We inspect overhead power lines, and crews still climb or drive along them to look at every span. I want a drone that flies up to a conductor, settles on it, stops its rotors and rolls along it while a laser scanner and cameras record the line. We'd build about 30 a year for our own crews.

The line stays live. Conductors are 12 to 28 mm thick, with joint sleeves up to 30 mm across on the thinnest and 40 mm on the thickest; anything bigger can be flown over. It has to climb 25 degrees and make at least 0.2 m/s. Pilots are good but not that good: if the wire is 200 mm off centre on approach, it should still end up where it belongs. With the rotors stopped it should hang within 3 degrees of upright. One failed rotor mustn't bring it down. A lost radio link or a broken signal wire must never stop the rotors in the air, but on the line it must hold the drone where it is.

It carries the scanner we already use: 103 mm across, 72 mm long, 0.83 kg, 12 V, with a 1/4-20 thread in the middle of its base and a 4 mm dowel hole 44.45 mm off centre. Add a forward camera that looks anywhere from level to straight down, one looking back, and a live picture for the pilot. We also want to hang on two more instruments of up to 1.5 kg each. Keep it under 21 kg with everything aboard and give me eight minutes in the air. It travels in the van ready to fly, so the blade circles have to fit in 1.75 by 1.45 m. We only work in dry weather.

# The design

**What the wire asks for**

The brief allows 21 kg. I budget 15.3 kg for the aircraft, 0.5 kg for its leads and 3 kg for instruments: 18.8 kg, taken as 184 N. The load cases are:
- full thrust on an arm
- the whole 184 N on one wheel
- a 25 degree climb, 184 x sin 25 = 78 N along the wire

**Getting on to the wire**

1. **The craft sits on top of the wire, which enters from below.** Hanging underneath would bring the wire down between turning rotors. Four legs form an inverted V, and laminate truss plates at front and rear make its guiding edges. They start about 260 mm either side of centre and stand 51 degrees from horizontal, so the wire slides up unless friction exceeds 1.2.

2. **The V ends in a 45 mm gate.** A 12 mm wire can lie 16.5 mm off centre there. If it lies askew, that grows to just under 20 mm at the wheels, whose crests stand 23 mm off centre, so it still drops into the grooves.

3. **The frame is split along the wire.** Two 3 mm keels stand 48 mm apart under one 3 mm floor. Two yokes and two apex blocks join the halves over the wire, with arches of 25 mm radius.

**Six rotors round a free corridor**

4. **Six rotors, not four.** A four-rotor craft cannot stay level after losing one. With six, the opposite rotor is shut down too, and the other four carry 184 / 4 = 46 N each. They can keep it level, but not hold its heading as well. A 559 mm propeller is rated here at 56 N at 5,600 rpm.

5. **Two propeller planes.** The corner discs stay 95 mm clear of the wire's vertical plane, which also leaves room for the scanner. In one plane, without overlap, the craft would be 1.98 m wide even if it used the full 1.45 m of length. So the corner rotors stand above their arms and the side rotors hang below, with planes 100 mm apart. Neighbouring discs overlap by 18 per cent of their area, which costs some thrust.

6. **Arms are 25 x 1 mm tube in 6061-T6.** The side arm is the worst: 56 N x 408 mm = 22.8 N m at the clamp. Over a section modulus of 435 mm³ that is 52 MPa, against a yield of about 240 MPa.

7. **Direct-drive outrunners.** Hover needs 31 N per rotor, about 0.69 N m against 0.9 N m rated. Full thrust takes 1.26 N m against a peak of 1.6 N m. Open motors suit dry weather.

**Staying upright with the rotors stopped**

8. **The battery packs hang at the feet.** Without instruments, I estimate the centre of mass 40 to 52 mm below the wire. Moving the 2.84 kg of packs up into the bay would raise it by 2.84 x 321 / 15.8 = 58 mm, and the craft would no longer hang upright.

9. **A steel trim weight sits on the left outer rail, seen from the front.** It offsets the computer box on the right front leg: 0.317 kg x 325 mm = 103 kg mm. Without it the bare craft's centre of mass would lie nearly 7 mm off centre, a heel of at least 7 degrees.

**Rolling and holding**

10. **Both wheels are driven.** In an 80 degree V the rubber needs a friction coefficient of tan 25 x sin 40 = 0.30. With one driven wheel carrying half the weight it would need 0.60.

11. **Each wheel has a 51:1 gear motor.** On 28 mm wire the contact radius is 28.8 mm, so each wheel needs 78 x 0.0288 / 2 = 1.12 N m. The gear motor is rated at 1.5 N m and peaks at 2.1; the coupling takes 5 N m. Two 6000 bearings carry the wheel, so the gearbox sees torque only. The whole 184 N on one wheel bends its axle with 92 N x 25 mm = 2.3 N m, or 17 MPa at the keyway, against a yield of at least 190 MPa. The spring-applied brake gives 0.06 x 51 = 3.1 N m.

12. **Running downhill, a 22 ohm resistor takes the power.** It is bolted to the rear apex block, which spreads the heat. Down 25 degrees on thick wire that is 78 x 0.33 = 26 W before losses in motors and gears, and the resistor is rated at 25 W. How hot it gets on a long descent has to be worked out, and the speed downhill limited to suit.

**Seeing the line**

13. **The scanner's axis lies along the wire, raised 13 degrees.** The lower half of its fan then leans forward, away from the front wheel. A bridge over it carries the tilting camera. That camera weighs about 0.12 kg at 37 mm, or 0.044 N m, against the servo's rated 0.06 N m. The second camera is fixed at the tail.

**Power, stopping and the live conductor**

14. **Two 6S 10 Ah packs in series give 44.4 V and 444 Wh.** Each rotor has its own 40 A fuse. With no fuse in the common path, a short there would be cleared only by the packs' protection or by pulling a plug. So each pack is ordered with a 200 A fuse inside, next to its terminal. All rotors running up draw 161 A, which is 81 per cent of that, and the plugs are rated at 200 A too. At an estimated 0.014 ohm a shorted pack drives 22.2 / 0.014 = 1,590 A. The fuse has to clear 1,000 A within a second, which warms the 8 AWG leads by about 85 degrees; they are silicone, good for 200 °C. It blows only on a short, which would stop the rotors anyway. One that failed by itself would stop them too, hence the margin.

15. **Rotors and wheels fail in opposite directions.** The stop switches cut the rotors only when a contact closes and stays closed, so an open stop lead or lost link leaves them running. The wheel brakes lift only while closed contacts and a watchdog allow it, so the same faults hold the craft on the line.

16. **The frame's main metal parts must share the line's potential.** Laminate plates and nylon joints would leave metal floating. Conductive treads, a brush on each rim and green bonding leads connect it. The cheeks are bare aluminium: on laminate ones the gear motors would have only greased bearings between them and the wheels. A strap joins each yoke to a clamp of a side arm, and the trim weight's screw presses a brass tip on bare rail. The wheels are bare metal under tread and brush, since anodising insulates; so are the other anodised parts on this path where they join.

**Making thirty a year**

- Keels, floor, deck, walls and trusses: phenolic laminate, routed. It keeps the crossing battery leads apart from the wire below.
- Arms, legs, skids and rails: aluminium tube, sawn, and all but the inner rails drilled in jigs.
- Clamps, yokes, apex blocks, rail brackets, motor mounts and bearing blocks: milled 6061. Clamp seats are 25.1 mm, with a 0.5 mm split to close. These parts and the tubes are masked before anodising wherever the bonding path crosses a joint.
- Cheeks, yoke straps, other flat metal plates and battery trays: laser-cut 5052, the trays folded once.
- Leg roots, feet, shoes, covers, and the tail and radio brackets: sintered PA12, which makes angled sockets without tooling.
- Axles, spacers and trim weight: turned. Wheels: turned, with a broached keyway, and masked under tread and brush before anodising.
- Treads: EPDM vulcanised in the groove, the one piece here worth a mould.
- Bought: motors, controllers, propellers, packs, gear motors, bearings, camera modules, computer, radios, and a transmitter with monitor.

**Leads and hoses**

There are no hoses. Rotor leads run inside the arms; those of the side arms cross the yokes in 20 x 10 mm windows above the wire's channel. Wheel-drive leads are tied to the corner arms, and the camera's lead has a loop for its tilt.

**Assembly and service**

1. Build the six arms and the two side frames.
2. With the floor upside down in a jig, on top of the two yoke straps, fit upper clamps, apex blocks and yokes. Lay in the arms and close the lower clamps.
3. Add keels and side frames, draw up the nuts, then set the keels' screws into the apex blocks.
4. Fit trusses and wheel drives, then boards, walls and deck.
5. Add scanner head, tail, computer box and packs. Check that it hangs plumb, and fit the propellers last.

The cheeks slide off the bearings for service. Deck leads have slack, so the deck can be lifted to reach the plugs.

**Check against the brief**

- Wire and sleeves: clearance met. A 40 mm sleeve has 2.5 mm each side in the gate; a 30 mm sleeve on 12 mm wire has 3.3 mm under the arches. Climbing on to a sleeve: to be tested.
- Live line: to be tested. The path runs from tread, bare rim and brush to the apex blocks, then through the cheeks to the gear motors, through green leads, arms and straps to the yokes, and through legs and rail to the trim weight. Before the first live line, the resistance from the treads to each of these parts has to be measured. The brief gives neither voltage nor conductor spacing; I need both from you, to work out whether a craft 1.57 m wide keeps its distance from the next conductor.
- 25 degree climb: torque met; grip to be tested.
- 0.2 m/s: met, 0.25 m/s on thin wire and 0.33 on thick.
- Wire 200 mm off centre: width met, about 260 mm; sliding up the V on real conductors to be tested.
- Upright within 3 degrees: to be tested; I expect about 1 degree. Instruments must go on in equal pairs, or one with a dummy. A single 1.5 kg instrument moves the centre of mass 28 mm sideways and heels the craft badly.
- One rotor lost: thrust met on the 56 N rating; control and overlap loss to be tested. The flight controller must be set to give up heading and keep the craft level. At 46 N a motor gives 1.26 x 46 / 56 = 1.04 N m, above its rated 0.9, so the pilot must land soon.
- Lost link or broken stop lead: to be tested. Broken throttle lead: missed, since each rotor has only one and stops without it; the craft then flies as with one rotor lost. Each speed controller must have a second throttle lead and switch to it when the first falls silent, which takes six more leads in the arms and another type of controller; whether one fits into the motor mounts has to be checked.
- Scanner, both cameras and live picture: met; the tilt covers level to straight down.
- Two 1.5 kg instruments: met, one on each outer rail, on clamps of their own. Instrument and pack together bend a rail to under 10 MPa. The two instruments share one 12 V socket of 1 A.
- 21 kg: estimated 18.8 kg, to be weighed.
- Eight minutes: to be tested. 80 per cent of 444 Wh at an estimated 2,000 W gives 10.7 minutes.
- Van space: met, 1.57 x 1.31 m.
- Dry weather: met. The open motors and vented computer box rule out rain.
- 30 a year: met; only the treads need a mould.

**Still open**

The model that follows doesn't have this yet, and it holds up its release:
- before any flight: doubled throttle leads, with controllers that take them

design.py (build123d, millimetres) builds the pieces and their assembly, and ends with product, the parts list, where each made piece names the folder of its shop programs. Its other words: bodies: what moves as one, the first standing still; joins: how the copies of a body hold; joints: a tree, each at 0 in the pose drawn; cables: drawn only; order: each copy with the way it comes from, and how far; show: about six seconds of the product at work; beside: lies by the product; yearly: how many are made in a year; spec: the ratings, loads, sizes and flows of such a product; drives: what moves each axis; tools: tool points with their payload; balances: it walks, flies, swims or balances. Part 1 of 4:

FILE: design.py
"""Line-inspection hexacopter: it flies to an overhead conductor, settles on it and rolls along it on two driven wheels."""

import math

from build123d import *


CARBON = "phenolic laminate"
CARBON_TUBE = "aluminium 6061-T6"
CLEAR = {2: 2.2, 2.5: 2.9, 3: 3.4, 4: 4.5, 5: 5.5, 6: 6.6}  # clearance holes
PITCH = {2: 0.4, 2.5: 0.45, 3: 0.5, 4: 0.7, 5: 0.8, 6: 1}
REAM_STOCK, REAM_RUN_ON = 0.2, 0.5  # the drill before a reamer is so much smaller, and goes so much deeper
PILOT = 2.3  # for 2.9 mm tapping screws in PA12
SOCKET_PLAY = 0.3  # tubes in printed sockets
CUT_PLAY = 0.3  # tabs and spigots in routed openings
SMA_D, SMA_PITCH = 6.35, 0.706  # antenna sockets, 1/4-36 UNS

# Frame: the arm clamps lie between the floor and two keels, and the conductor runs between the keels
PLATE, THIN_PLATE = 3, 2
ARM_Z, CLAMP_H, CLAMP_LOW = 362, 18, 15
KEEL_Z, FLOOR_Z = ARM_Z - CLAMP_LOW - PLATE, ARM_Z + CLAMP_H
BAY_Z, BAY_H = FLOOR_Z + PLATE, 50
DECK_Z = BAY_Z + BAY_H
DECK_TOP = DECK_Z + THIN_PLATE
FRAME_END, BAY_HALF = 215, 122
TUBE_D, TUBE_WALL = 25, 1
CORNER_ANGLE, CORNER_ROOT_Y, CORNER_REACH, SIDE_REACH = 38, 82, 476, 505
CORNER_TUBE, SIDE_TUBE = 400, 440
CORNER_CLAMPS, SIDE_CLAMPS = (52, 116), (37, 93)  # along the arm
CLAMP_W, CLAMP_T, CLAMP_GAP, CLAMP_BOLT = 41, 8, 0.5, 16.5
CLAMP_SEAT = TUBE_D + 0.1  # takes the largest stock tube; each half is a little short of a half circle, so the split has its whole gap to close
STUD_THREAD = 7  # the clamp bolts stand fast in the upper halves, and their nuts draw up the lower ones
PIN_HOLE, BUSH_LIP = 3.1, 1.5  # a screw at the inner clamp, where the tube is not bent, clocks an arm; a bush guards its leads
CHANNEL_Z, CHANNEL_R, KEEL_IN, GATE = 338, 25, 24, 22.5  # joint sleeves of 44 mm at most pass through
YOKE_Y, YOKE_T, YOKE_HALF, YOKE_SCREW_X = 34, 8, 44, 37
YOKE_WINDOW = (20, 10, 3)  # passes an XT60 plug, 15.5 x 8.1
YOKE_LIFT, DOWEL_D, DOWEL_SLIP, YOKE_DOWEL_L, YOKE_DOWEL_IN = 0.5, 4, 4.1, 16, 12  # the keels slide up and down on dowels, so no yoke holds a clamp open
YOKE_STRAP_T, YOKE_STRAP_W = 1, 8  # bonds a yoke to a side arm's clamp
CLIP_X, CLIP_T, CLIP_SCREW = 118, 8, (-7, 17)
APEX_T, APEX_HALF, TOWER_HALF, APEX_SCREW_X = 14, 84, 25, 57
APEX_Y = FRAME_END - APEX_T / 2
TOWER_SCREWS_Z = (392, 424)
APEX_SCREWS, YOKE_SCREWS = ([(sx * x, sy * y) for sy in (-1, 1) for sx in (-1, 1)] for x, y in ((APEX_SCREW_X, APEX_Y), (YOKE_SCREW_X, YOKE_Y)))
RESISTOR_BODY, RESISTOR_L, RESISTOR_FOOT, RESISTOR_HOLES = (27, 14, 14), 51, 2, [(-9.15, 9.9), (9.15, -9.9)]  # housed 25 W resistor

# Rotor drives
MOUNT_IN, MOUNT_OUT, MOUNT_W, MOUNT_TOP, MOUNT_FLOOR, LID_T = -36, 30, 38, 10, 3.5, 1.5
COLLAR_END, COLLAR_D, TUBE_STOP, SLIT_W, SLIT_END = -68, 29, -38, 1.5, -40
COLLAR_BAND_D, COLLAR_BAND_L = 31, 7
MOUNT_MID, LEAD_WAY, LEAD_WAY_END = (MOUNT_IN + MOUNT_OUT) / 2, (20, 13), -30  # from the tube into the box
PANEL_DEPTH, PANEL_Z, PANEL_H, PANEL_FROM, PANEL_RUN_OUT = 1.2, -6.5, 14, -25, 20
RIVET_X, RIVET_D, RIVET_HOLE, RIVET_GRIP = -56, 3.2, 3.3, 3.1  # two rivets clock a mount on its tube
PINCH_Z, PINCH_SEAT = 3.5, 5
PINCH_SCREWS = [(x, y) for x in (-64, -48) for y in (-16, 16)]
LID_SCREWS = [(MOUNT_MID + x, y) for x in (-28.5, 28.5) for y in (-14.5, 14.5)]
MOTOR_D, MOTOR_H, MOTOR_PCD, MOTOR_BASE_T, SLOTS, POLES = 63, 36, 30, 6, 24, 28
STATOR_D, STATOR_Z, STATOR_H, TOWER_D = 55, 12, 15, 22
MOTOR_BEARINGS_Z = (1, 24)
PHASE_X, PHASE_SLOT = -20, (15, 7)  # passes the motor's plug
ESC_X, ESC_SIZE, ESC_SOCKET = 2, (42, 22, 10), 4
PROP_D, HUB_D, HUB_T, PROP_PILOT, PROP_SCREW_X, PROP_PLATE_T = 559, 28, 8, 6, 9, 3
# radius, chord, blade angle, thickness, sweep
BLADE = [(11, 15, 0, 5.5, 0), (30, 25, 10, 5, 0), (55, 43, 18, 4.6, -2), (85, 54, 18, 4.2, -4), (130, 50, 13, 3.4, -3),
         (180, 41, 9, 2.6, -2), (230, 30, 7, 1.9, -1), (264, 20, 6, 1.4, -2), (PROP_D / 2, 7, 6, 0.8, -5)]
PROP_ANGLES = (117, 40, 75, 167, 165, 85)
SPINS = (-1, 1, -1, 1, -1, 1)  # seen from above

# Legs
LEG_SPLAY, SKID_Y, SKID_D, SKID_L = 35.5, 197, 22, 406
FOOT_HALF, FOOT_H, FOOT_IN, FOOT_R, SKID_BOLT = 16, 50, 25, 3, 10
FOOT_SCREWS = [(x, 30) for x in (-8.5, 8.5)]
SPLAY_SIN, SPLAY_COS = math.sin(math.radians(LEG_SPLAY)), math.cos(math.radians(LEG_SPLAY))
ROOT_AT, ROOT_Z = sum(CORNER_CLAMPS) / 2, KEEL_Z - 3
ROOT_X = ROOT_AT * math.cos(math.radians(CORNER_ANGLE))
ROOT_Y = CORNER_ROOT_Y + ROOT_AT * math.sin(math.radians(CORNER_ANGLE))
SKID_Z = (FOOT_HALF - FOOT_R) * (SPLAY_SIN + SPLAY_COS) + FOOT_R
SKID_X = ROOT_X + (ROOT_Z - SKID_Z) * SPLAY_SIN / SPLAY_COS
LEG_SPAN = math.dist((ROOT_X, ROOT_Y, ROOT_Z), (SKID_X, SKID_Y, SKID_Z))
LEG_RAKE = math.degrees(math.asin((SKID_Y - ROOT_Y) / LEG_SPAN))
LEG_START, LEG_L, LEG_BOLT = 14, 368, 24
LEG_STOP = LEG_SPAN - LEG_START - LEG_L
ROOT_T, ROOT_D, ROOT_L, BOLT_PAD, SLEEVE_D, WASHER_T = 10, 32, 52, 17.5, 6, 0.8
TRUSS = [(GATE, 324), (GATE, 346), (30, 352), (30, 402), (62, 402), (299, 45), (268, 22)]
TRUSS_WINDOWS = [[(40, 343), (87, 344), (106, 313), (50, 315)], [(52, 305), (114, 296), (101, 247)],
                 [(130, 281), (114, 232), (172, 214)], [(135, 205), (188, 189), (176, 153)],
                 [(200, 176), (190, 136), (234, 117)], [(222, 99), (257, 86), (249, 62)]]
TRUSS_SCREWS = [(40, 368), (74, 356)]

# Battery cradles and braces
RAIL_D, RAIL_X, RAIL_Z, BRACKET_Y, BRACKET_T = 14, 31, 37, 164, 8  # from the skid's axis
INNER_RAIL, OUTER_RAIL_FRONT, OUTER_RAIL = 338, -176, 372
LUG_HALF, RAIL_LUG, RAIL_PINCH, SKID_LUG, SKID_PINCH, SKID_THREAD = 5.5, 18, 13.5, 23, 18.5, 13
PACK_W, PACK_L, PACK_Y, PACK_R, VOLTS = 62, 170, 35, 5, 44.4
TRAY_T, TRAY_LEG, TRAY_L, TRAY_R, PAD_T, PAD_W = 1, 46, 150, 2, 3, 36
TRAY_Z = RAIL_Z - RAIL_X + RAIL_D / 2 * math.sqrt(2)
PACK_Z = TRAY_Z + (TRAY_T + PAD_T + PACK_W / 2) * math.sqrt(2)
TRAY_TIES_Y, TRAY_SLOT, TIE_SLOT_W, PAD_L = (-68, 68), 30, 2.5, 124
STRAP_W, STRAP_T, STRAPS_Y = 18, 1.5, (-8, 72)  # their free ends lie flat
BRACE_D, BRACE_WALL, BRACE_R, BRACE_Y, BRACE_KNEE_Z = 10, 1, 30, 205, 92
BRACE_FOOT_Z, BRACE_TOP = 52, (18, 332, 398)
SHOE_HALF, SHOE_TOP, SHOE_BOLT, SHOE_UPRIGHT = 10, 13, 7, 13.5  # the two bolts, from the rail's end
TRIM_D, TRIM_L, TRIM_BORE, TRIM_Y, TRIM_SCREW_L = 44, 30, RAIL_D + 0.2, 140, 16  # on the left outer rail it offsets the computer box

# Wheel drives; the rear one is the front one turned half round
AXLE_Y, AXLE_Z = 260, 370
WHEEL_D, WHEEL_HALF, HUB_HALF, RECESS_D, RIM_D = 80, 23.5, 12, 44, 66
GROOVE_MOUTH = 23  # sharp crests; the trusses lead a 12 mm conductor to within 20 of the middle
GROOVE_APEX, GROOVE_ANGLE, GROOVE_ROOT_R, TREAD_EDGE, TREAD_BED = 16, 40, 5, 34, 4  # the tread's V takes conductors of 12 to 28 mm
SEAT_D, JOURNAL_D, STUB_D, COLLAR, STUB_END, FLAT_DEPTH = 12, 10, 8, 15, 42, 1
KEY_W, KEY_L, KEY_SEAT, KEYWAY = 4, 16, 2.5, 7.8  # DIN 6885
BEARING_Z, BEARING_D, BEARING_W, BLOCK_BOSS, BLOCK_T = 21, 26, 8, 32, 3  # 6000 bearings
BEARING_SEAT, JOURNAL, BLOCK_LIP, LEAD_IN = BEARING_D + 0.01, JOURNAL_D + 0.01, 22, 0.5  # H7 and m5
WAVE_OD, WAVE_ID, WAVE_T, WAVE_H = 25.6, 21.4, 0.3, 0.9  # 2 high when free: it preloads the idle bearing with 40 N
SEAT_END, IDLE_Z, SEAT_DEPTH = BEARING_Z + BEARING_W, BEARING_Z - WAVE_H, 9.5
BRUSH_AT, BRUSH_D, BRUSH_L = (0, (WHEEL_D + RIM_D) / 4), 8, 12  # earthing brush
CHEEK_OUT = TOWER_HALF + PLATE
STAY_R, STAY_ANGLE, STAY_L, MOTOR_PLATE_T = 26, 68, 30, 3
STAYS = [(STAY_R * math.cos(math.radians(STAY_ANGLE + 120 * k)), STAY_R * math.sin(math.radians(STAY_ANGLE + 120 * k))) for k in range(3)]
MOTOR_PLATE_Z = CHEEK_OUT + BLOCK_T + STAY_L
GEARBOX_Z = MOTOR_PLATE_Z + MOTOR_PLATE_T
GEAR_D, GEAR_BOSS, GEAR_PCD, GEAR_HOLE = 36, 22, 28, 3.2
COUPLING_Z, COUPLING_D, COUPLING_L, COUPLING_HUB = 33, 20, 25, 8
CHEEK = [(-32, -9), (15, -29), (24, -24), (33, 14), (59, 14), (59, 63), (-14, 63), (-18, 49), (-32, 46)]
CHEEK_SPACER_AT, SPACER_D = (-24, 39), 8
BRACKET_SCREWS = [(y, 55) for y in (-7, 13, 33)]
CAP_T, SENSOR_W = 9, 14
WHEEL_LEAD_D, WHEEL_LEADS = 1.8, (-3, -1, 1, 3)  # four side by side
TIED_ARMS, ARM_TIES = (0, 3), (160, 195)  # along the corner arm beside each gear motor

# Scanner head and cameras
HEAD_Y, HEAD_Z, HEAD_TILT = -270, 466, 13
SCANNER_D, SCANNER_L, WINDOW = 103, 72, (19, 57)
SCANNER_SCREW_L, SCANNER_DOWEL, DOWEL_SEAT = 14.3, 44.45, 3.98
UPRIGHT_T, BRIDGE_Z, BRIDGE_T, BRIDGE_END, HEAD_HALF, SIDE_T = 7, 56, 6, -91, 22.5, 3
TONGUE = (419, 431, 218)  # underside, top and inner end of the brackets between the cheeks
BRIDGE_WINDOW = (31, 27, 5)
BRIDGE_RAIL, BRIDGE_TIE_Y = HEAD_HALF - BRIDGE_WINDOW[0] / 2, -15  # the tie lies behind the scanner's fan
CAMERA_CABLE_D, SERVO_CABLE_D = 3, 1.2
BRIDGE_TOP_SCREWS, BRIDGE_SIDE_SCREWS = (-18, -6, 6, 18), (-77, -86)
HEAD_SIDE = [(-73, -20), (-73, 66), (-117, 66), (-117, 26), (-102, 14), (-102, -13)]
HEAD_SPACERS = [(-79, -12), (-79, 24)]
PIVOT, CAMERA_DIP = (-106, 50), 40
SERVO_CASE, SERVO_MID, SERVO_HOLES, SERVO_EAR = (22.8, 12.2), -5.3, 27.8, 2.5
SERVO_Z, SPLINE_TOP, SPLINE_D = -HEAD_HALF - SIDE_T - SERVO_EAR, 13.8, 4.8
HORN_L, HORN_W, HORN_T = 11, 6, 2.6
CAMERA_W, CAMERA_H, CAMERA_L, CAMERA_LID, LENS_D = 42, 38, 33, 3, 12
CAMERA_BOARD, CAMERA_LEDGE, LENS_CORD, LENS_GAP = 28, 17, 1.5, 1.2  # a square pocket clocks the board, and an O-ring presses it on a ledge
CAMERA_AT, CAMERA_FEET, CAMERA_SEAT_T = (0, -9, 8), (-10, -24), 4
CAMERA_SCREWS = [(x, z) for x in (-17, 17) for z in (-15, 15)]
TAIL_CAMERA = (0, 295, 456)

# Equipment bay
WALL_X, WALL_Y, TAB_L = 116, 173, 20
SIDE_TABS, END_TABS = (-135, -45, 45, 135), (-70, 70)
PILLARS = [(s * x, y) for s in (1, -1) for x, y in [(51, -190), (94, -190), (106, -75), (106, 60), (51, 190), (94, 190)]]
SOCKET_D, SOCKETS = 12, [(74, 14), (68, 36), (-68, 25)]  # on an end wall, from its lower edge
BUTTON_AT, BUTTON_D = (-105, 20), 12
POWER_BOARD, POWER_HOLES, SHELF_W = (70, 120), [(x, y) for x in (-13, 13) for y in (-54, 0, 54)], 40
DRIVER_X, DRIVER_BOARD, DRIVER_HOLES = -71, (58, 176), [(x, y) for x in (-24, 24) for y in (-65, 65)]
ROTOR_SOCKETS = [(26, -1), (0, -1), (26, 1), (-26, 1), (0, 1), (-26, -1)]  # x, and the end of the power board
ROTOR_POLES, ROTOR_SOCKET_Y, ROTOR_HOLE_Y = 7.2, 51.5, 92  # XT60
TERMINALS, TERMINAL_H = {"plus": (27.5, -11), "minus": (27.5, 11)}, 11  # M6 screw terminals for the packs' leads
TERMINAL_PINS, TERMINAL_PITCH, TERMINAL_HOLE = 5, 2.54, 1.5  # press-fit pins in a square
POWER_SOCKETS = {"driver": (-29, -17), "module": (-29, -2), "stop": (-29, 13)}
DRIVER_SOCKETS = {"supply": (19, -33), "front motor": (-2.5, -62), "rear motor": (-2.5, 62), "12 V": (19, 33), "5 V": (19, 9), "signals": (19, -10), "resistor": (19, 80),
                  "stop": (4, -16.5), "instrument": (-22, 38.5)}
BOARD_T, BOARD_LIFT, SHELF_LIFT, DAMPER_T = 1.6, 8, 15, 3
BOARD_Z = BAY_Z + BOARD_LIFT
SHELF_Z = BOARD_Z + BOARD_T + SHELF_LIFT
PILOT_BOX, DAMPERS = (44, 84, 16), [(x, y) for x in (-13, 13) for y in (-33, 33)]
PACK_HOLE, BOX_HOLE, WHEEL_HOLES = (72, 38), (88, -50), [(80, -104), (-80, 104)]
LINK_HOLES, CROSSING_Y, CROSSING_TIES_X = [(101, 119), (-101, 119)], 146, (-30, 30)  # the packs' leads cross the conductor on top of the floor
LEAD_HOLES = [*[(x, end * ROTOR_HOLE_Y) for x, end in ROTOR_SOCKETS], PACK_HOLE, BOX_HOLE, *WHEEL_HOLES, *LINK_HOLES]
LARGE_GROMMET, SMALL_GROMMET, BOX_GROMMET = (22, 18, PLATE), (10, 6, THIN_PLATE), (16, 12, 2)  # hole, bore and panel
GNSS_AT, GNSS_HOLES = (55, -52), [(x, y) for x in (-19, 19) for y in (-43, 43)]
POSTS_Y, POST_D, POST_H, POST_LIFT = (-150, 187), 22, 56, 25
POST_LEGS, COAX_Y = [(x, y) for x in (-15, 15) for y in (-9, 9)], (-126, 163)
COVER_AT, COVER_SIZE, COVER_SCREWS = (-22, 122), (72, 56, 9), [(-22, 20), (22, 20)]
DECK_LEAD_HOLES = [*[(0, y) for y in COAX_Y], (COVER_AT[0] + 22, COVER_AT[1] - 8)]
WHIP_AT, MODEM_AT, MODULE_AT = (75, 65), (80, 80), (-72, -124)
SMA_STUD = 11  # leaves 7 mm beyond the panel nut for the plug's coupling nut
RADIO_Z, RADIO_H, RADIO_SCREWS_Y, RADIO_LEAD_Y, RADIO_LEAD_Z = 385, 17, (78, 112), 95, 409.5
RADIO_BRACKET = [(0, 66), (52, -6), (62, -6), (62, 62), (30, 120), (0, 120)]
RADIO_AT, RADIO_PLUG = (WALL_X + 48, 36), 7

# Computer box on the front right leg, along the leg from its root
BOX_W, BOX_D, BOX_WALL, BOX_FROM, BOX_L, BOX_X = 60, 50, 1.5, 56, 198, 28
BOX_Y = -(TUBE_D + BOX_D) / 2
BOX_CAP_T, BOX_CAP_PLAY, BOX_SCREWS_Y, COMPUTER_Z, VENT_D = 12, 0.5, (-17, 11), 92, 4
BOX_SLOT, BOX_SLOT_Z, DRAIN_D = (16, 1.5), 64, 2
COMPUTER_TOP, COMPUTER_SOCKETS = -55, [(-17 + x, -4.5 + y) for x in (-8, 8) for y in (-11, 0, 11)]  # from its screws
TIES_Z, TIE_W, TIE_T, TIE_HOLE, TIE_X, TIE_Y = (22, 70, 100), 4.8, 1.3, 7, 19, 17
BAND_AT, PLUG_AT, PACK_LEAD_D = 108, 172, 6.4
TIE_WEB = PACK_LEAD_D - 0.5  # from the middle of two leads to a slot of their tie

BOND_D, EYE_T, EYE_NECK, EYE_BARREL_D, EYE_BARREL_L = 1.8, 0.8, 3, 3.9, 5
LEG_BOND, BRACE_BOND, LEG_GRIP, BRACE_GRIP = 48, 45, 1.9, 2.2  # blind rivets hold the terminals on the tubes, so far from an end

# Ground set
GROUND_AT, GROUND_TURN, FACE_Z, SHELL_SEAM_Z = (495, -215), -20, 54, 27


# ---- shapes that several pieces share


def facing(origin, way, x_dir=None):
    """A place whose z axis points that way."""
    return Location(Plane(origin, x_dir=x_dir, z_dir=way))


def outline(points, radius):
    with BuildSketch() as sketch:
        Polygon(*points, align=None)
        fillet(sketch.vertices(), radius)
    return sketch.sketch


def symmetric(quarter):
    """All round from the first quadrant, given from the x axis to the y axis."""
    half = quarter + [(-x, y) for x, y in reversed(quarter)]
    return half + [(-x, -y) for x, y in half]


def belt(circles):
    """The outline of a band drawn round circles (x, y, r), given anticlockwise."""
    pairs = list(zip(circles, circles[1:] + circles[:1]))
    normals = [math.atan2(b[1] - a[1], b[0] - a[0]) - math.acos((a[2] - b[2]) / math.dist(a[:2], b[:2])) for a, b in pairs]
    on = lambda c, t: (c[0] + c[2] * math.cos(t), c[1] + c[2] * math.sin(t))
    with BuildSketch() as sketch:
        with BuildLine():
            for (a, b), t, after in zip(pairs, normals, normals[1:] + normals[:1]):
                Line(on(a, t), on(b, t))
                ThreePointArc(on(b, t), on(b, t + (after - t) % math.tau / 2), on(b, after))
        make_face()
    return sketch.sketch


def band(circles, thickness):
    with BuildSketch() as sketch:
        add(belt([(x, y, r + thickness) for x, y, r in circles]))
        add(belt(circles), mode=Mode.SUBTRACT)
    return sketch.sketch


def turned(profile):
    """A solid of revolution about z from points (r, z)."""
    with BuildPart() as part:
        with BuildSketch(Plane.XZ):
            Polygon(*profile, align=None)
        revolve(axis=Axis.Z)
    return part.part


def tapped(d, depth):
    """A blind tapped hole, down from z = 0, with the drill's run-on and point."""
    core, end = (d - PITCH[d]) / 2, depth + 4 * PITCH[d]
    return turned([(0, 0), (d / 2, 0), (d / 2, -depth), (core, -depth), (core, -end), (0, -end - core * math.tan(math.radians(20)))])


def reamed(d, depth):
    """A blind reamed hole, down from z = 0, with the drill's run-on and point."""
    core, end = round(d - REAM_STOCK, 1) / 2, depth + REAM_RUN_ON
    return turned([(0, 0), (d / 2, 0), (d / 2, -depth), (core, -depth), (core, -end), (0, -end - core * math.tan(math.radians(31)))])


def tube(d, length, *holes):
    """A tube along z with cross holes (z, diameter) along x."""
    with BuildPart() as part:
        with BuildSketch():
            Circle(d / 2)
            Circle(d / 2 - TUBE_WALL, mode=Mode.SUBTRACT)
        extrude(amount=length)
        for z, hole_d in holes:
            with Locations(facing((0, 0, z), (1, 0, 0))):
                Cylinder(hole_d / 2, 2 * d, mode=Mode.SUBTRACT)
    return part.part


UP = (Align.CENTER, Align.CENTER, Align.MIN)
DOWN = (Align.CENTER, Align.CENTER, Align.MAX)
FLIP = Rot(180, 0, 0)
ACROSS = Location(Plane.YZ)

# ---- where the limbs lie

ARMS = [Pos(0, side * CORNER_ROOT_Y, ARM_Z) * Rot(0, 0, angle) for side, angle in
        [(-1, -CORNER_ANGLE), (0, 0), (1, CORNER_ANGLE), (1, 180 - CORNER_ANGLE), (0, 180), (-1, 180 + CORNER_ANGLE)]]
CORNERS, SIDES = (0, 2, 3, 5), (1, 4)
STATIONS = [SIDE_CLAMPS if k in SIDES else CORNER_CLAMPS for k in range(6)]
CLAMPS = [arm * Pos(s, 0, 0) for arm, stations in zip(ARMS, STATIONS) for s in stations]
CLAMP_BOLTS = [clamp * Pos(0, t, 0) for clamp in CLAMPS for t in (-CLAMP_BOLT, CLAMP_BOLT)]
PODS = [arm * (Pos(SIDE_REACH, 0, 0) * FLIP if k in SIDES else Pos(CORNER_REACH, 0, 0)) for k, arm in enumerate(ARMS)]
BELLS = [pod * Pos(0, 0, MOUNT_TOP) * Rot(0, 0, (-1 if k in SIDES else 1) * (angle - math.degrees(math.atan2(pod.x_axis.direction.Y, pod.x_axis.direction.X))))
         for k, (pod, angle) in enumerate(zip(PODS, PROP_ANGLES))]
ENDS = [Rot(0, 0, 0), Rot(0, 0, 180)]
AXLES = [end * Pos(0, -AXLE_Y, AXLE_Z) * ACROSS for end in ENDS]
QUARTERS = [(1, -1), (1, 1), (-1, 1), (-1, -1)]
LEGS = [facing((sx * ROOT_X, sy * ROOT_Y, ROOT_Z), (sx * (SKID_X - ROOT_X), sy * (SKID_Y - ROOT_Y), SKID_Z - ROOT_Z), (sx * SPLAY_COS, 0, SPLAY_SIN)) for sx, sy in QUARTERS]
FEET = [facing((sx * SKID_X, sy * SKID_Y, SKID_Z), (-sx * SPLAY_SIN, 0, SPLAY_COS), (-sy * SPLAY_COS, 0, -sy * sx * SPLAY_SIN)) for sx, sy in QUARTERS]
SKIDS = [facing((sx * SKID_X, 0, SKID_Z), (0, -sx, 0), (sx, 0, 0)) for sx in (1, -1)]  # x outward, y up
HEAD = Pos(0, HEAD_Y, HEAD_Z) * Rot(-HEAD_TILT, 0, 0)
CRADLE = HEAD * Pos(0, *PIVOT) * Rot(HEAD_TILT + CAMERA_DIP, 0, 0)
CAMERAS = [CRADLE * Pos(CAMERA_AT), Pos(TAIL_CAMERA) * Rot(0, 0, 180)]
BOX = LEGS[0] * Pos(BOX_X, BOX_Y, BOX_FROM)
GROUND = Pos(*GROUND_AT, 0) * Rot(0, 0, GROUND_TURN)

BRACE_KNEE = Vector(SKID_X + RAIL_X, BRACE_Y, BRACE_KNEE_Z)
BRACE_RUN = Vector(BRACE_TOP) - BRACE_KNEE
BRACE_BEND = BRACE_RUN.get_angle(Vector(0, 0, 1))
BRACE_TANGENT = BRACE_R * math.tan(math.radians(BRACE_BEND / 2))
BRACE_STRAIGHTS = (BRACE_KNEE_Z - BRACE_FOOT_Z - BRACE_TANGENT, BRACE_RUN.length - BRACE_TANGENT)
ON_BRACE = Pos(0, 0, BRACE_KNEE_Z - BRACE_FOOT_Z) * Rot(0, BRACE_BEND, 0) * facing((-BRACE_D / 2, 0, BRACE_RUN.length - BRACE_BOND), (-1, 0, 0), (0, 1, 0))
ON_LEG_TUBE = [facing((-TUBE_D / 2, 0, z), (-1, 0, 0), (0, 0, -1)) for z in (LEG_BOND, LEG_L - LEG_BOND)]


def flat(place):
    return place.position.X, place.position.Y


def frame_holes(at_yokes):
    """The holes that keels and floor share."""
    with BuildSketch() as sketch:
        with Locations(*map(flat, CLAMP_BOLTS)):
            Circle(CLEAR[3] / 2)
        with Locations(*APEX_SCREWS):
            Circle(CLEAR[4] / 2)
        with Locations(*YOKE_SCREWS):
            Circle(at_yokes / 2)
    return sketch.sketch


def bay_holes():
    """The slots for the walls' tabs and the holes for the pillars, which floor and deck share."""
    with BuildSketch() as sketch:
        with Locations(*[(x, y) for x in (-WALL_X, WALL_X) for y in SIDE_TABS]):
            SlotCenterToCenter(TAB_L, THIN_PLATE + CUT_PLAY, rotation=90)
        with Locations(*[(x, y) for x in END_TABS for y in (-WALL_Y, WALL_Y)]):
            SlotCenterToCenter(TAB_L, THIN_PLATE + CUT_PLAY)
        with Locations(*PILLARS):
            Circle(CLEAR[5] / 2)
    return sketch.sketch


# ---- frame


def make_keel():
    """Ties the lower clamps of three arms together, on one side of the conductor."""
    edge = [(101, 25), (62, 40), (62, 92), (116, 140), (APEX_HALF, 181), (APEX_HALF, FRAME_END), (KEEL_IN, FRAME_END)]
    with BuildPart() as keel:
        with BuildSketch():
            add(outline(edge + [(x, -y) for x, y in reversed(edge)], 6))
            add(frame_holes(DOWEL_SLIP), mode=Mode.SUBTRACT)
        extrude(amount=PLATE)
    return keel.part


def make_floor():
    with BuildPart() as floor:
        with BuildSketch():
            add(outline(symmetric([(BAY_HALF, 180), (100, FRAME_END), (30, FRAME_END), (30, FRAME_END - APEX_T - 2)]), 4))
            add(frame_holes(CLEAR[4]), mode=Mode.SUBTRACT)
            add(bay_holes(), mode=Mode.SUBTRACT)
            with Locations(*LEAD_HOLES):
                Circle(LARGE_GROMMET[0] / 2, mode=Mode.SUBTRACT)
            with Locations(*[(x, CROSSING_Y + s * (TIE_WEB + TIE_SLOT_W / 2)) for x in CROSSING_TIES_X for s in (-1, 1)]):
                SlotCenterToCenter(TIE_W + 0.2, TIE_SLOT_W, mode=Mode.SUBTRACT)
            with Locations(*POWER_HOLES, *[(DRIVER_X + x, y) for x, y in DRIVER_HOLES], *map(flat, CLAMPS[::2]),
                           *[(s * (CLIP_X + CLIP_SCREW[0]), t * CLIP_SCREW[1]) for s, t in QUARTERS]):
                Circle(CLEAR[3] / 2, mode=Mode.SUBTRACT)
        extrude(amount=PLATE)
    return floor.part


def make_deck():
    with BuildPart() as deck:
        with BuildSketch():
            add(outline(symmetric([(BAY_HALF, 180), (106, 205), (30, 205), (20, FRAME_END)]), 4))
            add(bay_holes(), mode=Mode.SUBTRACT)
            with Locations((0, -APEX_Y), (0, APEX_Y)):
                Circle(CLEAR[4] / 2, mode=Mode.SUBTRACT)
            with Locations(*[(x, post + y) for post in POSTS_Y for x, y in POST_LEGS]):
                Circle(CLEAR[3] / 2, mode=Mode.SUBTRACT)
            with Locations(*[(GNSS_AT[0] + x, GNSS_AT[1] + y) for x, y in GNSS_HOLES], *[(COVER_AT[0] + x, COVER_AT[1] + y) for x, y in COVER_SCREWS]):
                Circle(CLEAR[5] / 2, mode=Mode.SUBTRACT)
            with Locations(WHIP_AT):
                Circle(CLEAR[6] / 2, mode=Mode.SUBTRACT)
            with Locations(*DECK_LEAD_HOLES):
                Circle(SMALL_GROMMET[0] / 2, mode=Mode.SUBTRACT)
        extrude(amount=THIN_PLATE)
    return deck.part


def wall(length, tabs, holes):
    """A wall of the bay with its tabs; each tab's root is relieved for the cutter."""
    with BuildPart() as part:
        with BuildSketch():
            Rectangle(length, BAY_H, align=(Align.CENTER, Align.MIN))
            with Locations(*[(x, BAY_H / 2) for x in tabs]):
                Rectangle(TAB_L, BAY_H + 2 * THIN_PLATE)
            with Locations(*[(x + s * (TAB_L / 2 + 2), y) for x in tabs for s in (-1, 1) for y in (0, BAY_H)]):
                Circle(2, mode=Mode.SUBTRACT)
            for x, y, d in holes:
                with Locations((x, y)):
                    Circle(d / 2, mode=Mode.SUBTRACT)
        extrude(amount=THIN_PLATE)
    return part.part


def make_left_wall():
    return wall(2 * WALL_Y + THIN_PLATE, SIDE_TABS, [])


def make_right_wall():
    high = RADIO_Z + RADIO_H / 2 - BAY_Z
    return wall(2 * WALL_Y + THIN_PLATE, SIDE_TABS, [(*BUTTON_AT, BUTTON_D + CUT_PLAY), (RADIO_LEAD_Y, RADIO_LEAD_Z - BAY_Z, SMALL_GROMMET[0]), *[(y, high, CLEAR[3]) for y in RADIO_SCREWS_Y]])


def make_end_wall():
    return wall(2 * WALL_X - THIN_PLATE - 2 * CUT_PLAY, END_TABS, [(x, y, SOCKET_D + CUT_PLAY) for x, y in SOCKETS])


SEAT_CENTRE = (0, (TUBE_D - CLAMP_SEAT) / 2)


def clamp_half(high, tapped_top):
    with BuildPart() as clamp:
        with BuildSketch() as profile:
            with Locations((0, (high + CLAMP_GAP / 2) / 2)):
                RectangleRounded(CLAMP_W, high - CLAMP_GAP / 2, 0.5)
            with Locations(SEAT_CENTRE):
                Circle(CLAMP_SEAT / 2, mode=Mode.SUBTRACT)
            fillet([v for v in profile.vertices() if abs(v.X) < CLAMP_SEAT / 2 + 0.01 and v.Y < CLAMP_GAP], LEAD_IN)
        extrude(amount=CLAMP_T / 2, both=True)
        with Locations(*[facing((*SEAT_CENTRE, s * CLAMP_T / 2), (0, 0, s), (0, -1, 0)) for s in (-1, 1)]):
            Cone(CLAMP_SEAT / 2 - LEAD_IN, CLAMP_SEAT / 2 + LEAD_IN, 2 * LEAD_IN, align=DOWN, mode=Mode.SUBTRACT)
        with Locations(facing((0, high, 0), (0, 1, 0), (1, 0, 0))):
            if tapped_top:
                with GridLocations(CLAMP_BOLT, 0, 3, 1):
                    Hole(3 / 2, high)
            with Locations(*[(s * CLAMP_BOLT, 0, -STUD_THREAD * tapped_top) for s in (-1, 1)]):
                Cylinder(CLEAR[3] / 2, high, align=DOWN, mode=Mode.SUBTRACT)
    return clamp.part


def make_upper_clamp():
    return clamp_half(CLAMP_H, True)


def make_lower_clamp():
    return clamp_half(CLAMP_LOW, False)


def arm_tube(length, reach, inner_clamp):
    start = reach + TUBE_STOP - length
    return tube(TUBE_D, length, (inner_clamp - start, PIN_HOLE), (reach + RIVET_X - start, RIVET_HOLE))


def make_corner_arm():
    return arm_tube(CORNER_TUBE, CORNER_REACH, CORNER_CLAMPS[0])


def make_side_arm():
    return arm_tube(SIDE_TUBE, SIDE_REACH, SIDE_CLAMPS[0])


def make_tube_bush():
    r = TUBE_D / 2 - TUBE_WALL
    return turned([(r - 2, -1), (r - 1.5, -BUSH_LIP), (r + 0.8, -BUSH_LIP), (r + 0.8, 0), (r, 0), (r, 3.5), (r - 0.5, 4), (r - 2, 4)])


def make_arm_clip():
    """Steadies the edge of the floor on a side arm."""
    with BuildPart() as clip:
        with BuildSketch(Plane.YZ):
            Circle(TUBE_D / 2 + 3.5)
        extrude(amount=CLIP_T / 2, both=True)
        with BuildSketch(Plane.XY.offset(CLAMP_H)):
            with Locations((CLIP_T / 2 - 8, 0)):
                RectangleRounded(16, 44, 2)
        extrude(amount=-8)
        with BuildSketch(Plane.YZ):
            Circle((TUBE_D + SOCKET_PLAY) / 2)
        extrude(amount=20, both=True, mode=Mode.SUBTRACT)
        with Locations(*[(CLIP_SCREW[0], s * CLIP_SCREW[1], CLAMP_H) for s in (-1, 1)]):
            Hole(PILOT / 2, 9)
    return clip.part


FRAME_LOW, FRAME_H = ARM_Z - CLAMP_LOW, CLAMP_LOW + CLAMP_H
YOKE_WINDOW_Z = (CHANNEL_Z + CHANNEL_R + FLOOR_Z) / 2


def arch(half, lift=0):
    """A bar over both keels, with the conductor's channel."""
    with BuildSketch() as sketch:
        with Locations((0, lift)):
            RectangleRounded(2 * half, FRAME_H - lift, 2, align=(Align.CENTER, Align.MIN))
        with Locations((0, CHANNEL_Z - FRAME_LOW)):
            Circle(CHANNEL_R, mode=Mode.SUBTRACT)
        fillet([v for v in sketch.vertices() if abs(v.X) < CHANNEL_R], 1)
    return sketch.sketch


def arch_holes(x, y, thickness, way):
    """Two places on the upper (way 1) or lower (way -1) edge of an arch."""
    return [facing((s * x, y, thickness / 2), (0, way, 0)) for s in (-1, 1)]


def make_yoke():
    """Takes the pull of the keels over the conductor, and keeps a side arm's leads above it"""
    with BuildPart() as yoke:
        with BuildSketch():
            add(arch(YOKE_HALF, YOKE_LIFT))
            with Locations((0, YOKE_WINDOW_Z - FRAME_LOW)):
                RectangleRounded(*YOKE_WINDOW, mode=Mode.SUBTRACT)
        extrude(amount=YOKE_T)
        with Locations(*arch_holes(YOKE_SCREW_X, FRAME_H, YOKE_T, 1)):
            add(tapped(4, 8), mode=Mode.SUBTRACT)
        with Locations(*arch_holes(YOKE_SCREW_X, YOKE_LIFT, YOKE_T, -1)):
            add(reamed(DOWEL_SEAT, YOKE_DOWEL_IN), mode=Mode.SUBTRACT)
    return yoke.part


def make_yoke_strap():
    """Lies on the floor, from a clamp bolt of a side arm to a yoke's screw"""
    reach = YOKE_Y - CLAMP_BOLT
    with BuildPart() as strap:
        with BuildSketch():
            with Locations((0, -reach / 2)):
                SlotCenterToCenter(reach, YOKE_STRAP_W, rotation=90)
            Circle(CLEAR[3] / 2, mode=Mode.SUBTRACT)
            with Locations((0, -reach)):
                Circle(CLEAR[4] / 2, mode=Mode.SUBTRACT)
        extrude(amount=YOKE_STRAP_T)
    return strap.part


ON_WING = facing((APEX_SCREW_X, FRAME_H / 2, 0), (0, 0, -1), (1, 0, 0))  # the brake resistor's seat on an apex block


def make_apex_block():
    """Closes the frame at one end and carries two truss plates and a wheel drive"""
    top = DECK_Z - FRAME_LOW
    with BuildPart() as block:
        with BuildSketch() as profile:
            add(arch(APEX_HALF))
            with Locations((0, top)):
                RectangleRounded(2 * TOWER_HALF, top - FRAME_H + 2, 1, align=(Align.CENTER, Align.MAX))
            fillet([v for v in profile.vertices() if abs(v.Y - FRAME_H) < 0.01 and abs(v.X) < TOWER_HALF + 1], 3)
            with Locations((0, FRAME_H)):
                RectangleRounded(20, 14, 6, mode=Mode.SUBTRACT)
            with Locations((0, sum(TOWER_SCREWS_Z) / 2 - FRAME_LOW)):
                RectangleRounded(38, 18, 6, mode=Mode.SUBTRACT)
            with Locations(*[(s * x, z - FRAME_LOW) for x, z in TRUSS_SCREWS for s in (-1, 1)]):
                Circle(4 / 2, mode=Mode.SUBTRACT)
        extrude(amount=APEX_T)
        with Locations(*arch_holes(APEX_SCREW_X, FRAME_H, APEX_T, 1), *arch_holes(APEX_SCREW_X, 0, APEX_T, -1)):
            add(tapped(4, 8), mode=Mode.SUBTRACT)
        with Locations(facing((0, top, APEX_T / 2), (0, 1, 0)), *[facing((s * TOWER_HALF, z - FRAME_LOW, APEX_T / 2), (s, 0, 0)) for s in (-1, 1) for z in TOWER_SCREWS_Z]):
            add(tapped(4, 10), mode=Mode.SUBTRACT)
        with Locations(*[ON_WING * Pos(x, y) for x, y in RESISTOR_HOLES]):
            add(tapped(3, 7), mode=Mode.SUBTRACT)
    return block.part


def make_brake_resistor():
    with BuildPart() as resistor:
        Box(*RESISTOR_BODY, align=UP)
        chamfer(resistor.edges().filter_by(Axis.X).group_by(Axis.Z)[-1], 3)
        with Locations(*RESISTOR_HOLES):
            Box(8, 8, RESISTOR_FOOT, align=UP)
            Hole(3.2 / 2, RESISTOR_FOOT + 1)
        with Locations(facing((0, 0, RESISTOR_BODY[2] / 2), (1, 0, 0))):
            Cylinder(1, RESISTOR_L)  # terminals
    return resistor.part


# ---- rotor drives


def mount_outline(start, inset=0):
    with BuildSketch() as sketch:
        with Locations((start, 0)):
            Rectangle(MOUNT_OUT - inset - start, MOUNT_W - 2 * inset, align=(Align.MIN, Align.CENTER))
        fillet(sketch.vertices().group_by(Axis.X)[-1], 3 - inset)
    return sketch.sketch


def collar_profile(d):
    ear = MOUNT_W / 2 - 1
    return belt([(ear, -4, 1), (ear, 4, 1), (0, 0, d / 2), (-ear, 4, 1), (-ear, -4, 1), (0, 0, d / 2)])


def make_motor_mount():
    """A slit collar on the arm, and a box for the speed controller under the motor."""
    bottom, length = LID_T - MOUNT_TOP, MOUNT_OUT - MOUNT_IN
    with BuildPart() as mount:
        with BuildSketch(Plane.XY.offset(bottom)):
            add(mount_outline(MOUNT_IN))
        extrude(amount=MOUNT_TOP - bottom)
        with BuildSketch(Plane.YZ.offset(MOUNT_IN)):
            add(collar_profile(COLLAR_D))
        extrude(amount=COLLAR_END - MOUNT_IN)
        with BuildSketch(Plane.YZ.offset(COLLAR_END)):
            add(collar_profile(COLLAR_BAND_D))
        extrude(amount=COLLAR_BAND_L)
        with BuildSketch(Plane.XY.offset(bottom)):
            with Locations((MOUNT_MID, 0)):
                RectangleRounded(length - 7, MOUNT_W - 6, 11)
        extrude(amount=MOUNT_TOP - MOUNT_FLOOR - bottom, mode=Mode.SUBTRACT)
        with Locations(facing((COLLAR_END, 0, 0), (-1, 0, 0))):
            CounterSinkHole(CLAMP_SEAT / 2, CLAMP_SEAT / 2 + LEAD_IN, TUBE_STOP - COLLAR_END, 90)
        with BuildSketch(Plane.YZ.offset(TUBE_STOP)):
            SlotOverall(*LEAD_WAY)
        extrude(amount=LEAD_WAY_END - TUBE_STOP, mode=Mode.SUBTRACT)
        with BuildSketch(Plane.XY.offset(PANEL_Z)):
            add(mount_outline(PANEL_FROM, -1))
            add(mount_outline(MOUNT_IN, PANEL_DEPTH), mode=Mode.SUBTRACT)
            with Locations(*[(PANEL_FROM, s * (MOUNT_W / 2 - PANEL_DEPTH + PANEL_RUN_OUT)) for s in (-1, 1)]):
                Circle(PANEL_RUN_OUT)  # the sunk panels run out in the cutter's curve
        extrude(amount=PANEL_H, mode=Mode.SUBTRACT)
        with Locations((RIVET_X, 0, 0)):
            Hole(RIVET_HOLE / 2)
        with Locations((SLIT_END, 0, 0)):
            Box(SLIT_END - COLLAR_END, 2 * MOUNT_W, SLIT_W, align=(Align.MAX, Align.CENTER, Align.CENTER), mode=Mode.SUBTRACT)
        with BuildSketch(Plane.XY.offset(MOUNT_TOP)):
            Circle(7)  # room for the shaft's retainer
            with PolarLocations(MOTOR_PCD / 2, 4, 45):
                Circle(CLEAR[4] / 2)
            with Locations((PHASE_X, 0)):
                SlotOverall(*PHASE_SLOT, rotation=90)
        extrude(amount=-MOUNT_FLOOR, mode=Mode.SUBTRACT)
        with Locations(*[(x, y, 0) for x, y in PINCH_SCREWS]):
            Cylinder(2.5 / 2, COLLAR_D, align=DOWN, mode=Mode.SUBTRACT)
            Cylinder(CLEAR[2.5] / 2, COLLAR_D, align=UP, mode=Mode.SUBTRACT)
        with BuildSketch(Plane.XY.offset(PINCH_Z)):
            for x, y in PINCH_SCREWS:
                SlotCenterPoint((x, y + math.copysign(PINCH_SEAT, y)), (x, y), PINCH_SEAT)
        extrude(amount=COLLAR_D / 2, mode=Mode.SUBTRACT)
        with Locations(*[facing((x, y, bottom), (0, 0, -1)) for x, y in LID_SCREWS]):
            add(tapped(2.5, 6), mode=Mode.SUBTRACT)
    return mount.part


def make_mount_lid():
    with BuildPart() as lid:
        with BuildSketch():
            with Locations((MOUNT_MID + 0.2, 0)):
                RectangleRounded(MOUNT_OUT - MOUNT_IN - 0.4, MOUNT_W, 3)
            with Locations(*LID_SCREWS):
                Circle(CLEAR[2.5] / 2, mode=Mode.SUBTRACT)
        extrude(amount=LID_T)
    return lid.part


def make_speed_controller():
    with BuildPart() as esc:
        Box(*ESC_SIZE, align=UP)
        fillet(esc.edges().filter_by(Axis.X), 1.5)
        with BuildSketch(Plane.YZ.offset(-ESC_SIZE[0] / 2)):
            with Locations((0, ESC_SIZE[2] / 2)):
                Trapezoid(12, 5, 75)  # keyed socket for the motor's plug
        extrude(amount=ESC_SOCKET, mode=Mode.SUBTRACT)
    return esc.part


def make_motor_base():
    with BuildPart() as base:
        add(turned([(MOTOR_D / 2 - 3, 0), (MOTOR_D / 2, 3), (MOTOR_D / 2, MOTOR_BASE_T), (TOWER_D / 2, MOTOR_BASE_T), (TOWER_D / 2, 29), (8, 29),
                    (8, 24), (6.5, 24), (6.5, 6), (8, 6), (8, 0)]))
        with BuildSketch():
            with PolarLocations(MOTOR_PCD / 2, 4, 45):
                Circle(4 / 2)
            with PolarLocations(1 - PHASE_X, 4):
                SlotOverall(15, 8, rotation=90)  # cooling air and the three leads
        extrude(amount=MOTOR_BASE_T, mode=Mode.SUBTRACT)
        with Locations((0, 0, MOTOR_BASE_T)):
            with PolarLocations(MOTOR_D / 2, 4):
                Box(20, 13, 3.5, align=DOWN, mode=Mode.SUBTRACT)  # vents in the rim
    return base.part


def make_motor_stator():
    with BuildPart() as stator:
        with BuildSketch(Plane.XY.offset(STATOR_Z)):
            Circle(STATOR_D / 2)
            with PolarLocations(STATOR_D / 2, SLOTS):
                Rectangle(19, 1.2, mode=Mode.SUBTRACT)
            Circle(TOWER_D / 2, mode=Mode.SUBTRACT)
        extrude(amount=STATOR_H)
        with BuildSketch(Plane.XY.offset(STATOR_Z - 3)):
            with PolarLocations(22, SLOTS, 180 / SLOTS):
                Rectangle(8, 3.4)  # the coils stand out above and below the teeth
        extrude(amount=STATOR_H + 6)
    return stator.part


def make_motor_bearing():
    return turned([(4.02, 0), (8, 0), (8, 5), (4.02, 5)])


def make_motor_bell():
    r, top = MOTOR_D / 2, MOTOR_H - 2
    grooves = [corner for z in (9, 11.5, 23.5, 26, 28.5) for corner in ((r, z), (r - 0.5, z + 0.5), (r, z + 1))]
    with BuildPart() as bell:
        add(turned([(0, -2.5), (5.2, -2.5), (5.2, 0.95), (4, 0.95), (4, 29.05), (5.2, 29.05), (5.2, 30), (13, 30), (13, top - 2.5), (r - 1.5, top - 2.5), (r - 1.5, 6.6),
                    (r, 6.6), *grooves, (r, top - 2), (r - 2, top), (HUB_D / 2, top), (HUB_D / 2, MOTOR_H),
                    (PROP_PILOT / 2, MOTOR_H), (PROP_PILOT / 2, MOTOR_H + 4.5), (PROP_PILOT / 2 - 0.5, MOTOR_H + 5), (0, MOTOR_H + 5)]))
        with BuildSketch(Plane.XY.offset(STATOR_Z)):
            with PolarLocations(STATOR_D / 2 + 1.9, POLES):
                Rectangle(3, 5)  # magnets
        extrude(amount=STATOR_H - 1.5)
        with BuildSketch(Plane.XY.offset(top)):
            with PolarLocations(21, 6):
                SlotOverall(14, 9, rotation=90)
        extrude(amount=-2.5, mode=Mode.SUBTRACT)
        with Locations((-PROP_SCREW_X, 0, MOTOR_H), (PROP_SCREW_X, 0, MOTOR_H)):
            Hole(3 / 2, 6)
    return bell.part


def aerofoil(chord, angle, thick, sweep, hand):
    """A cambered section whose nose points to +x for hand = 1."""
    c, s = math.cos(math.radians(angle)), math.sin(math.radians(angle))

    def point(t):
        along = math.cos(t) * chord / 2
        high = math.sin(t) * thick / 2 * (1 + 0.35 * math.cos(t)) + 0.002 * angle * chord * math.sin(t) ** 2
        return hand * (sweep + along * c - high * s), along * s + high * c

    return [[Vector(point(side * math.pi * k / 6)) for k in range(7)] for side in (1, -1)]


def propeller(hand):
    sections = [Plane.YZ.offset(r) * Wire([Edge.make_spline(side, parameters=list(range(7))) for side in aerofoil(*row, hand)]) for r, *row in BLADE]
    blade = Solid.make_loft(sections)
    with BuildPart() as prop:
        Cylinder(HUB_D / 2, HUB_T)
        with BuildSketch():
            Circle(PROP_PILOT / 2 + 0.02)
            with GridLocations(2 * PROP_SCREW_X, 0, 2, 1):
                Circle(3.2 / 2)
        extrude(amount=HUB_T, both=True, mode=Mode.SUBTRACT)
        with PolarLocations(0, 2):
            add(blade, clean=False)
    return prop.part


def make_ccw_propeller():
    return propeller(1)


def make_cw_propeller():
    return propeller(-1)


def make_propeller_plate():
    with BuildPart() as plate:
        with BuildSketch():
            Circle(HUB_D / 2)
            with GridLocations(2 * PROP_SCREW_X, 0, 2, 1):
                Circle(CLEAR[3] / 2, mode=Mode.SUBTRACT)
        extrude(amount=PROP_PLATE_T)
    return plate.part


# ---- legs


def make_truss_plate():
    with BuildPart() as truss:
        with BuildSketch():
            add(outline(TRUSS, 6))
            for window in TRUSS_WINDOWS:
                add(outline(window, 2), mode=Mode.SUBTRACT)
            at_foot = [(FEET[0] * Pos(x, 0, z)).position for x, z in FOOT_SCREWS]
            with Locations(*TRUSS_SCREWS, *[(p.X, p.Z) for p in at_foot]):
                Circle(CLEAR[4] / 2, mode=Mode.SUBTRACT)
        extrude(amount=PLATE)
    return truss.part


def make_leg_tube():
    with BuildPart() as leg:
        add(tube(TUBE_D, LEG_L, (LEG_BOLT, CLEAR[3]), (LEG_L - LEG_BOLT, CLEAR[3])))
        with Locations(*ON_LEG_TUBE):
            Hole(RIVET_HOLE / 2, TUBE_D / 2)
    return leg.part


def make_skid():
    inset = SKID_L / 2 - SKID_Y + SKID_BOLT
    return tube(SKID_D, SKID_L, (inset, CLEAR[3]), (SKID_L - inset, CLEAR[3]))


def make_inner_rail():
    return tube(RAIL_D, INNER_RAIL)


def make_outer_rail():
    with BuildPart() as rail:
        add(tube(RAIL_D, OUTER_RAIL, (OUTER_RAIL - SHOE_BOLT, CLEAR[3])))
        with Locations(facing((0, 0, OUTER_RAIL - SHOE_UPRIGHT), (0, 1, 0))):
            Cylinder(CLEAR[3] / 2, 2 * RAIL_D, mode=Mode.SUBTRACT)
    return rail.part

TRIM_SIDE = [(TRIM_BORE / 2, TRIM_L / 2 - LEAD_IN), (TRIM_BORE / 2 + LEAD_IN, TRIM_L / 2), (TRIM_D / 2 - 1, TRIM_L / 2), (TRIM_D / 2, TRIM_L / 2 - 1)]


def make_trim_weight():
    """Brings the centre of mass under the conductor"""
    with BuildPart() as weight:
        add(turned(TRIM_SIDE + [(r, -z) for r, z in reversed(TRIM_SIDE)]))
        with Locations(facing((0, 0, 0), (1, 0, 0))):
            Cylinder(5 / 2, TRIM_D, align=UP, mode=Mode.SUBTRACT)
    return weight.part


def make_right_leg_root():
    """Hangs under the keel on three bolts of an arm's clamps, in metal sleeves; the fourth nut lies beside it"""
    leg = Pos(-ROOT_X, ROOT_Y, -KEEL_Z) * LEGS[0]
    inner, outer = (station - ROOT_AT for station in CORNER_CLAMPS)
    bolts = [(inner, CLAMP_BOLT), (inner, -CLAMP_BOLT), (outer, -CLAMP_BOLT)]
    with BuildPart() as root:
        with Locations(leg):
            with Locations((0, 0, -12)):
                Cylinder(ROOT_D / 2, ROOT_L + 12, align=UP)
            with Locations(facing((0, 0, LEG_START + LEG_BOLT), (1, 0, 0))):
                Cylinder(5, 2 * BOLT_PAD)
        split(bisect_by=Plane.XY, keep=Keep.BOTTOM)
        with BuildSketch():
            add(belt([*[(x, y, 7) for x, y in bolts], (6, 3, 20)]), rotation=-CORNER_ANGLE)
        extrude(amount=-ROOT_T)
        with Locations(leg * Pos(0, 0, ROOT_L)):
            CounterSinkHole((TUBE_D + SOCKET_PLAY) / 2, TUBE_D / 2 + 1, ROOT_L - LEG_START, 90)
        with Locations(leg * facing((0, 0, LEG_START + LEG_BOLT), (1, 0, 0))):
            Cylinder(CLEAR[3] / 2, 2 * BOLT_PAD, mode=Mode.SUBTRACT)
        with Locations(Rot(0, 0, -CORNER_ANGLE)):
            with Locations(*bolts):
                Hole((SLEEVE_D + SOCKET_PLAY) / 2, ROOT_T)
    return root.part


def make_left_leg_root():
    with BuildPart() as root:
        add(make_right_leg_root())
        mirror(about=Plane.YZ, mode=Mode.REPLACE)
    return root.part


FOOT_FACE = SKID_Y - FRAME_END
FOOT_LEG = Rot(-LEG_RAKE, 0, 0)


def make_foot():
    """Joins a leg tube, the skid and a truss plate; z runs up the leg."""
    bolts = [FOOT_LEG * facing((0, 0, LEG_STOP + LEG_BOLT), (1, 0, 0)), facing((0, SKID_BOLT, 0), (1, 0, 0))]
    with BuildPart() as foot:
        with BuildSketch(Plane.XZ.offset(-FOOT_IN)):
            with Locations((0, (FOOT_H - FOOT_HALF) / 2)):
                RectangleRounded(2 * FOOT_HALF, FOOT_H + FOOT_HALF, FOOT_R)
        extrude(amount=FOOT_IN - FOOT_FACE)
        chamfer(foot.faces().sort_by(Axis.Y)[0].edges(), 1)
        with Locations(*bolts):
            Cylinder(4.5, 2 * BOLT_PAD)
        with Locations(FOOT_LEG * Pos(0, 0, LEG_STOP)):
            Cylinder((TUBE_D + SOCKET_PLAY) / 2, FOOT_H, align=UP, mode=Mode.SUBTRACT)
        with Locations(facing((0, FOOT_IN, 0), (0, 1, 0))):
            CounterSinkHole((SKID_D + SOCKET_PLAY) / 2, SKID_D / 2 + 1, FOOT_IN + SKID_L / 2 - SKID_Y, 90)
        with Locations(*bolts):
            Cylinder(CLEAR[3] / 2, 2 * BOLT_PAD, mode=Mode.SUBTRACT)
        with Locations(*[facing((x, FOOT_FACE, z), (0, -1, 0)) for x, z in FOOT_SCREWS]):
            Hole(5 / 2, 8)
    return foot.part


def rail_bracket_profile():
    """Three eyes with their lugs, before they are slit."""
    with BuildSketch() as profile:
        frame = add(belt([(0, 0, 15), (RAIL_X, RAIL_Z, 10.5), (-RAIL_X, RAIL_Z, 10.5)]))
        with Locations((-RAIL_X, RAIL_Z), (RAIL_X, RAIL_Z)):
            RectangleRounded(2 * LUG_HALF, RAIL_LUG, 1, align=(Align.CENTER, Align.MIN))
        RectangleRounded(SKID_LUG, 2 * LUG_HALF, 1, align=(Align.MIN, Align.CENTER))
        roots = [v for v in profile.vertices() if frame.distance_to(v) < 0.01 and LUG_HALF in (round(abs(v.Y), 3), round(abs(abs(v.X) - RAIL_X), 3))]
        fillet(roots, 2)
        add(outline([(0, 16), (18, 40), (-18, 40)], 2), mode=Mode.SUBTRACT)
        Circle(SKID_D / 2, mode=Mode.SUBTRACT)
        with Locations((-RAIL_X, RAIL_Z), (RAIL_X, RAIL_Z)):
            Circle(RAIL_D / 2, mode=Mode.SUBTRACT)
    return profile.sketch


def make_rail_bracket():
    """Clamps on the skid and holds the two battery rails."""
    with BuildPart() as bracket:
        extrude(rail_bracket_profile(), amount=BRACKET_T / 2, both=True)
        chamfer([edge for edge in bracket.edges() if edge.is_closed], LEAD_IN)
        with BuildSketch():
            Rectangle(SKID_LUG + 1, SLIT_W, align=(Align.MIN, Align.CENTER))
            with Locations((-RAIL_X, RAIL_Z), (RAIL_X, RAIL_Z)):
                Rectangle(SLIT_W, RAIL_LUG + 1, align=(Align.CENTER, Align.MIN))
        extrude(amount=BRACKET_T, both=True, mode=Mode.SUBTRACT)
        with Locations(*BRACKET_PINCH[:2]):
            CounterBoreHole(3 / 2, CLEAR[3] / 2, LUG_HALF, 2 * LUG_HALF)
        with Locations(BRACKET_PINCH[2]):
            add(tapped(3, SKID_THREAD), mode=Mode.SUBTRACT)
            Hole(CLEAR[3] / 2, LUG_HALF)
    return bracket.part


BRACKET_PINCH = [*[facing((s * (RAIL_X + LUG_HALF), RAIL_Z + RAIL_PINCH, 0), (s, 0, 0)) for s in (-1, 1)], facing((SKID_PINCH, -LUG_HALF, 0), (0, -1, 0))]


TRAY_LEGS = [Pos(), facing((0, 0, 0), (1, 0, 0), (0, 0, 1))]


def tray_slots():
    with BuildSketch() as sketch:
        with Locations(*[(TRAY_SLOT - TIE_SLOT_W / 2, y) for y in TRAY_TIES_Y]):
            SlotCenterToCenter(TIE_W + 0.2, TIE_SLOT_W, rotation=90)
    return sketch.sketch


def make_battery_tray():
    """An angle of sheet that lies in the two rails."""
    with BuildPart() as tray:
        with BuildSketch(Plane.XZ) as section:
            Polygon((0, 0), (TRAY_LEG, 0), (TRAY_LEG, TRAY_T), (TRAY_T, TRAY_T), (TRAY_T, TRAY_LEG), (0, TRAY_LEG), align=None)
            fillet(section.vertices().sort_by_distance((TRAY_T, TRAY_T, 0))[0], TRAY_R)
            fillet(section.vertices().sort_by_distance((0, 0, 0))[0], TRAY_R + TRAY_T)
        extrude(amount=TRAY_L / 2, both=True)
        for leg in TRAY_LEGS:
            with BuildSketch(Plane(leg)):
                add(tray_slots())
            extrude(amount=TRAY_T, mode=Mode.SUBTRACT)
    return tray.part


def make_tray_tie():
    """Runs round a rail, through a slot of the tray and over its edge."""
    half, rail = TRAY_T / 2, RAIL_D / 2
    with BuildPart() as tie:
        with BuildSketch(Plane.XZ):
            add(band([(RAIL_X * math.sqrt(2) - rail, -rail, rail), (TRAY_LEG - half, half, 1.5 * half), (TRAY_SLOT + half, half, 1.5 * half)], TIE_T))
        extrude(amount=TIE_W / 2, both=True)
    return tie.part


def make_battery_pad():
    with BuildPart() as pad:
        with BuildSketch():
            RectangleRounded(PAD_W, PAD_L, 3)
        extrude(amount=PAD_T)
    return pad.part


def make_battery():
    with BuildPart() as pack:
        with BuildSketch():
            RectangleRounded(PACK_W, PACK_W, PACK_R)
        extrude(amount=PACK_L / 2, both=True)
        fillet(pack.edges().filter_by(Plane.XY), 2)
        with BuildSketch():
            Rectangle(PACK_W + 2, PACK_W + 2)
            RectangleRounded(PACK_W - 0.8, PACK_W - 0.8, PACK_R - 0.4, mode=Mode.SUBTRACT)
        extrude(amount=0.6, both=True, mode=Mode.SUBTRACT)  # seam of the wrap
    return pack.part


def make_battery_end():
    with BuildPart() as plate:
        with BuildSketch():
            RectangleRounded(PACK_W - 14, PACK_W - 14, 14)
        extrude(amount=0.8)
    return plate.part


def make_battery_strap():
    corner, rail = (PACK_W / 2 - PACK_R) * math.sqrt(2), RAIL_D / 2
    apex = TRAY_Z + (TRAY_R + TRAY_T) * math.sqrt(2)
    with BuildPart() as strap:
        with BuildSketch():
            add(band([(0, apex, TRAY_R + TRAY_T), (RAIL_X, RAIL_Z, rail), (corner, PACK_Z, PACK_R), (0, PACK_Z + corner, PACK_R),
                      (-corner, PACK_Z, PACK_R), (-RAIL_X, RAIL_Z, rail)], STRAP_T))
        extrude(amount=STRAP_W / 2, both=True)
    return strap.part
